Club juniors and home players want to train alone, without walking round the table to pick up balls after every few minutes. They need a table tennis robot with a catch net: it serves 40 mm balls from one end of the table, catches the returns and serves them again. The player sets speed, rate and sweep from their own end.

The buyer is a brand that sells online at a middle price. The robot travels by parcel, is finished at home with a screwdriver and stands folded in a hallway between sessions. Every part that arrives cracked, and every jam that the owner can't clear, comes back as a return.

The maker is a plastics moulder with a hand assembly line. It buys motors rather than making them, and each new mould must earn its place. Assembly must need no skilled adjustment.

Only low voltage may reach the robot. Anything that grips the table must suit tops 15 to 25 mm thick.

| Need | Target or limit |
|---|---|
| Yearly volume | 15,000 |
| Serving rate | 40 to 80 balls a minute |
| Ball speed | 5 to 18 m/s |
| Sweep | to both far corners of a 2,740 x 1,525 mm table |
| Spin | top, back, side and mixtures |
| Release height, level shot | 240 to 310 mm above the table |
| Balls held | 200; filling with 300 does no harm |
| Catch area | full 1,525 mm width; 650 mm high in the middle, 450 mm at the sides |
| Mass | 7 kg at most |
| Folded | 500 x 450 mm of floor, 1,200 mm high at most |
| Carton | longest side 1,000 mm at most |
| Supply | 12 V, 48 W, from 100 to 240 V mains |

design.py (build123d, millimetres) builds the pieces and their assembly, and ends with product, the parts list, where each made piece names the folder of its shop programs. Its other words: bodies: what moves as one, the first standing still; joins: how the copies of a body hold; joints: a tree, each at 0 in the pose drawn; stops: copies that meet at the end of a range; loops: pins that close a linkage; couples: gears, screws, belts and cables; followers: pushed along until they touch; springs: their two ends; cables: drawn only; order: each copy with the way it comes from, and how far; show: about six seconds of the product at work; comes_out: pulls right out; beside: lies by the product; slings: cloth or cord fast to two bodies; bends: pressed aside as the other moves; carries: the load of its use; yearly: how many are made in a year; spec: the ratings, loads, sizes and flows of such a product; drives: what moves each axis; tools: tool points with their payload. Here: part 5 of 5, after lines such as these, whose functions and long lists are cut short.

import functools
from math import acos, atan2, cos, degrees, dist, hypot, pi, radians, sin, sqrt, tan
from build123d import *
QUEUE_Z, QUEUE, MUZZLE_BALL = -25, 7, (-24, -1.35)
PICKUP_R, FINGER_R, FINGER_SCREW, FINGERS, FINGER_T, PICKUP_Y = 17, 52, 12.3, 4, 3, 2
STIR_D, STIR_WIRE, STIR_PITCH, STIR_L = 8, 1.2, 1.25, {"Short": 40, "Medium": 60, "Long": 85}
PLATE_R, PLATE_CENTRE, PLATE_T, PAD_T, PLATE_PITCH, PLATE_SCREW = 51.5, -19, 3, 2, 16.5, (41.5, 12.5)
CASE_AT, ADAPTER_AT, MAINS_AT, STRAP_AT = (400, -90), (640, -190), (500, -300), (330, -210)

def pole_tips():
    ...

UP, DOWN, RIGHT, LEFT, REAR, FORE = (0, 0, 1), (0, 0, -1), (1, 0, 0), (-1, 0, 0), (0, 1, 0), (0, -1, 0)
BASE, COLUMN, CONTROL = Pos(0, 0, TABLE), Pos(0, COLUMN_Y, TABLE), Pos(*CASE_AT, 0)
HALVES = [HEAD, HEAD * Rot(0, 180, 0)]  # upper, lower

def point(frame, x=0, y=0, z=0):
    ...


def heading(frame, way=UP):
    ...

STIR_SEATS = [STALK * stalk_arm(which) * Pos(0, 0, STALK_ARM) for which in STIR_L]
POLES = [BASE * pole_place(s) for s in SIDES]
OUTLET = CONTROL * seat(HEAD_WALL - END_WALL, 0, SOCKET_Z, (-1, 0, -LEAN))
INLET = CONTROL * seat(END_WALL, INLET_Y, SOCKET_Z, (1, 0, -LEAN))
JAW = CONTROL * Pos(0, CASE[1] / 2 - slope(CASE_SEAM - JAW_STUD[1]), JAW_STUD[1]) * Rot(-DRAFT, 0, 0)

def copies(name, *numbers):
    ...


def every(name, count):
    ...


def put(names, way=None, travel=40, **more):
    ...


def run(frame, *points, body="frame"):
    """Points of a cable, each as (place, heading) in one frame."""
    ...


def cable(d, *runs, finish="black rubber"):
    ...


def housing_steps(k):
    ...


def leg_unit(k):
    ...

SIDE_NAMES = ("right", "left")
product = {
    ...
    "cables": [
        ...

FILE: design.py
        cable(5, run(Pos(*ADAPTER_AT, 0), ((-58, 0, 16), LEFT), ((-105, -30, 2.6), FORE), ((-60, -65, 2.6), RIGHT), ((-25, -88, 2.6), FORE)), run(Pos(*MAINS_AT, 0), ((38, 0, 7), LEFT))),
    ],
    "order": [
        put("Trough-1"), put("Rear panel-1", REAR), put(copies("Trough screw", *range(7, 13)), REAR), put(["Right tray-1", "Left tray-1"], FORE, 20), put("Front panel-1", FORE), put(every("Trough screw", 6), FORE),
        put("Collector floor-1", UP, 130), put(every("Floor screw", 4), UP, 120),
        {"group": "table plate", "steps": [put("Table plate-1"), put("Plate pad-1", DOWN, 10), put("Hinge bar-1", REAR), put(every("Plate screw", 4), FORE, 70), put("Hinge label-1", UP, 10)]},
        put("@table plate", UP), put(every("Hinge washer", 2), UP, 25), put("Hinge pin-1", RIGHT, 50), put("Hinge pin-2", LEFT, 50), put(every("Hinge clip", 2), REAR, 25),
        {"group": "legs", "steps": [put("Leg clamp-1"), leg_unit(1), put("@leg 1", REAR, 20), leg_unit(2), put("@leg 2", REAR, 20)]},
        put("@legs", FORE, 60), put(every("Leg screw", 6), FORE),
        put(every("Pole pin", 2), REAR), put(every("Column bolt", 2), REAR), put(every("Column nut", 2), UP, 20),
        {"group": "column", "steps": [
            put("Column-1"), put(every("Cover insert", 2), FORE, 15), put("Check piece-1", FORE, 50), put(every("Check screw", 2), FORE, 50),
            {"group": "gearbox", "steps": [put("Gear plate-1"), put(["Feed motor-1", "Feed motor shaft-1"], FORE), put(every("Feed motor screw", 2), REAR), put("Feed pinion-1", REAR), put(every("Gear pin", 2), REAR),
                                           put("Transfer gear-1", REAR), put("Transfer gear-2", REAR), put("Main gear-1", REAR, 50), put("Gear cap-1", REAR)]},
            put("@gearbox", REAR, 80), put(every("Gear screw", 3), REAR),
            put("Pickup wheel-1", FORE, 50), put("Pickup washer-1", FORE), put("Pickup screw-1", FORE), put(every("Pickup finger", FINGERS), FORE),
            {"group": "stirrer", "steps": [put("Stirring stalk-1"), *[put(f"{which} stirring spring-1", heading(place), 15) for which, place in zip(STIR_L, STIR_SEATS)]]},
            put("@stirrer", FORE), put(every("Finger screw", FINGERS), FORE),
            put("Ball guide-1", REAR, 70), put(every("Guide screw", 2), REAR), put("Junction board-1", REAR), put(every("Junction screw", 2), REAR),
            *[put(f"Ball-{k}", FORE, 60) for k in range(1, QUEUE + 1)],
            {"group": "swing unit", "steps": [
                put("Top housing-1"), put("Thrust washer-1", FORE, 20), put("Swing bracket-1", FORE), put("Swing pin-1", UP, 20), put("Swing pin-2", DOWN, 50),
                put("Swing axle-1", UP, 20), put("Swing link-1", UP, 20), put("Link washer-1", UP, 10), put("Link screw-1", UP, 20), put("Swing gear-1", UP, 20),
                {"group": "swing drive", "steps": [put("Swing gear cover-1"), put(["Swing motor-1", "Swing motor shaft-1"], UP, 20), put(every("Swing motor screw", 2), DOWN, 20), put("Swing pinion-1", DOWN, 20)]},
                put("@swing drive", UP), put("Motor cap-1", UP, 50), put(every("Cap screw", 2), UP, 50)]},
            put("@swing unit", UP, 100), put(every("Housing screw", 2), FORE, 30), put(copies("Housing screw", 3, 4), REAR, 30), put("Side label-1", RIGHT, 10),
            put("Clear cover-1", FORE, 90), put("Cover label-1", FORE, 10), put(every("Thumb screw", 2), FORE, 20),
            {"group": "head", "steps": [
                put("Head carrier-2"), put("Holding spring-2", UP, 10),
                {"group": "neck", "steps": [put("Rear barrel-1"), put(["Pivot insert-1", "Lock insert-1"], RIGHT, 15), put("Pivot insert-2", LEFT, 15), put("Roll ring-1", FORE, 15)]},
                put("@neck", UP), put("Spin ring-1", UP), {"group": "upper half", "steps": [put("Head carrier-1"), put("Holding spring-1", DOWN, 10)]},
                put("@upper half", UP, 50), put(copies("Carrier screw", 1, 2), UP), put(copies("Carrier screw", 3, 4), DOWN), put("Stop pin-1", UP, 20),
                *[put(f"Detent {name}-{k}", heading(half), 25) for k, half in enumerate(HALVES, 1) for name in ("ball", "spring", "plug")], *housing_steps(1), *housing_steps(2)]},
            put("@head", FORE, 60), put("Pivot screw-1", RIGHT, 20), put("Pivot screw-2", LEFT, 20), put("Friction washer-1", RIGHT, 10), put("Tilt knob-1", RIGHT, 20), put(f"Ball-{QUEUE + 1}", FORE),
            # All five leads are plugged into the junction board now, while the column's back is open; their bushes go in last
            put("Back cover-1", REAR), put(every("Back screw", 4), REAR), put([*every("Column bush", 2), "Lead bush-1"], REAR, 15)]},
        put("@column", UP, 200), put(every("Column knob", 2), UP, 20),
        put(every("Side pole", 2), REAR), put("Centre pole-1", REAR), put("Hub cover-1", REAR), put(every("Hub screw", 2) + every("Pole screw", 2), REAR),
        *[step for k, place in enumerate(POLES, 1) for name, screw in (("Pole spigot", 2 * k - 1), ("Pole extension", 2 * k)) for step in (put(f"{name}-{k}", heading(place), 50), put(f"Spigot screw-{screw}", REAR, 15))],
        put([f"{which.title()} {part} net-1" for which in SIDE_NAMES for part in ("upper", "lower")], in_place="tied"),
        *[put(f"Pole cap-{k}", heading(place), 25) for k, place in enumerate(pole_tips(), 1)],
        {"group": "control box", "steps": [
            put("Control base-1"), put(every("Case foot", 4), DOWN, 10), put(["DC socket-1", "DC socket contacts-1"], heading(INLET), 25), put("DC socket nut-1", heading(INLET, DOWN), 18),
            put(["Lead socket-1", "Lead socket insert-1", "Lead socket pins-1"], heading(OUTLET, DOWN), 20), put("Lead socket nut-1", heading(OUTLET), 15),
            {"group": "clamp", "steps": [put("Control bracket-1"), put(every("Bracket stud", 2), heading(JAW, REAR), 50), put("Clinch nut-1", heading(JAW), 10), put(every("Bracket pad", 2), heading(JAW, DOWN), 10), put("Clamp screw-1", heading(JAW, DOWN), 25)]},
            put("@clamp", heading(JAW, REAR), 15), put(every("Bracket nut", 2), heading(JAW, FORE), 10),
            {"group": "lid", "steps": [put("Control lid-1"), put(["Power switch-1", "Switch rocker-1"], UP, 25),
                                       {"group": "board", "steps": [put("Control board-1"), *[put([f"Potentiometer-{k}", f"Potentiometer shaft-{k}"], UP, 10) for k in range(1, 5)]]},
                                       put("@board", DOWN), put(every("Board screw", 4), DOWN, 20), put(every("Potentiometer nut", 4), UP, 20), put(every("Dial knob", 4), UP, 20)]},
            put("@lid", UP), put(every("Case screw", 4), DOWN)]},
        put("@control box", UP, 50), put(["Lead plug-1", "Lead plug ring-1", "Lead plug insert-1", "Lead plug contacts-1"], heading(OUTLET), 20), put("DC plug-1", heading(INLET), 20), put(["Adapter-1", "Mains plug-1", "Strap-1", *every("Side net", 2)], UP),
    ],
    "show": [
        {"move": {"tilt": 14, "roll": 45}, "seconds": 1},
        {"move": {"upper wheel": 2160, "lower wheel": 1080, "pickup": 360, "swing drive": 360}, "seconds": 2.5, "steady": True},
        {"move": {"tilt": -14, "roll": -135}, "seconds": 1},
        {"move": {"upper wheel": 3240, "lower wheel": 3240, "pickup": 720, "swing drive": 720}, "seconds": 2.5, "steady": True},
        {"move": {"tilt": 0, "roll": 0}, "seconds": 1},
    ],
    "beside": ["Control base-1", "Adapter-1", "Mains plug-1", "Strap-1", *every("Side net", 2)],
    "carries": [{"on": ["Right tray-1", "Left tray-1"], "newtons": 8}],  # 300 balls
    "spec": {"grams": 6000, "volts": 12, "watts": 48,
             "loads": [{"on": "Leg tip-1", "newtons": 30, "way": list(DOWN)}, {"on": "Table plate-1", "newtons": 120, "way": list(UP), "at": point(BASE, 0, -10, PAD_T)}]},  # hung on the table, full of balls
}
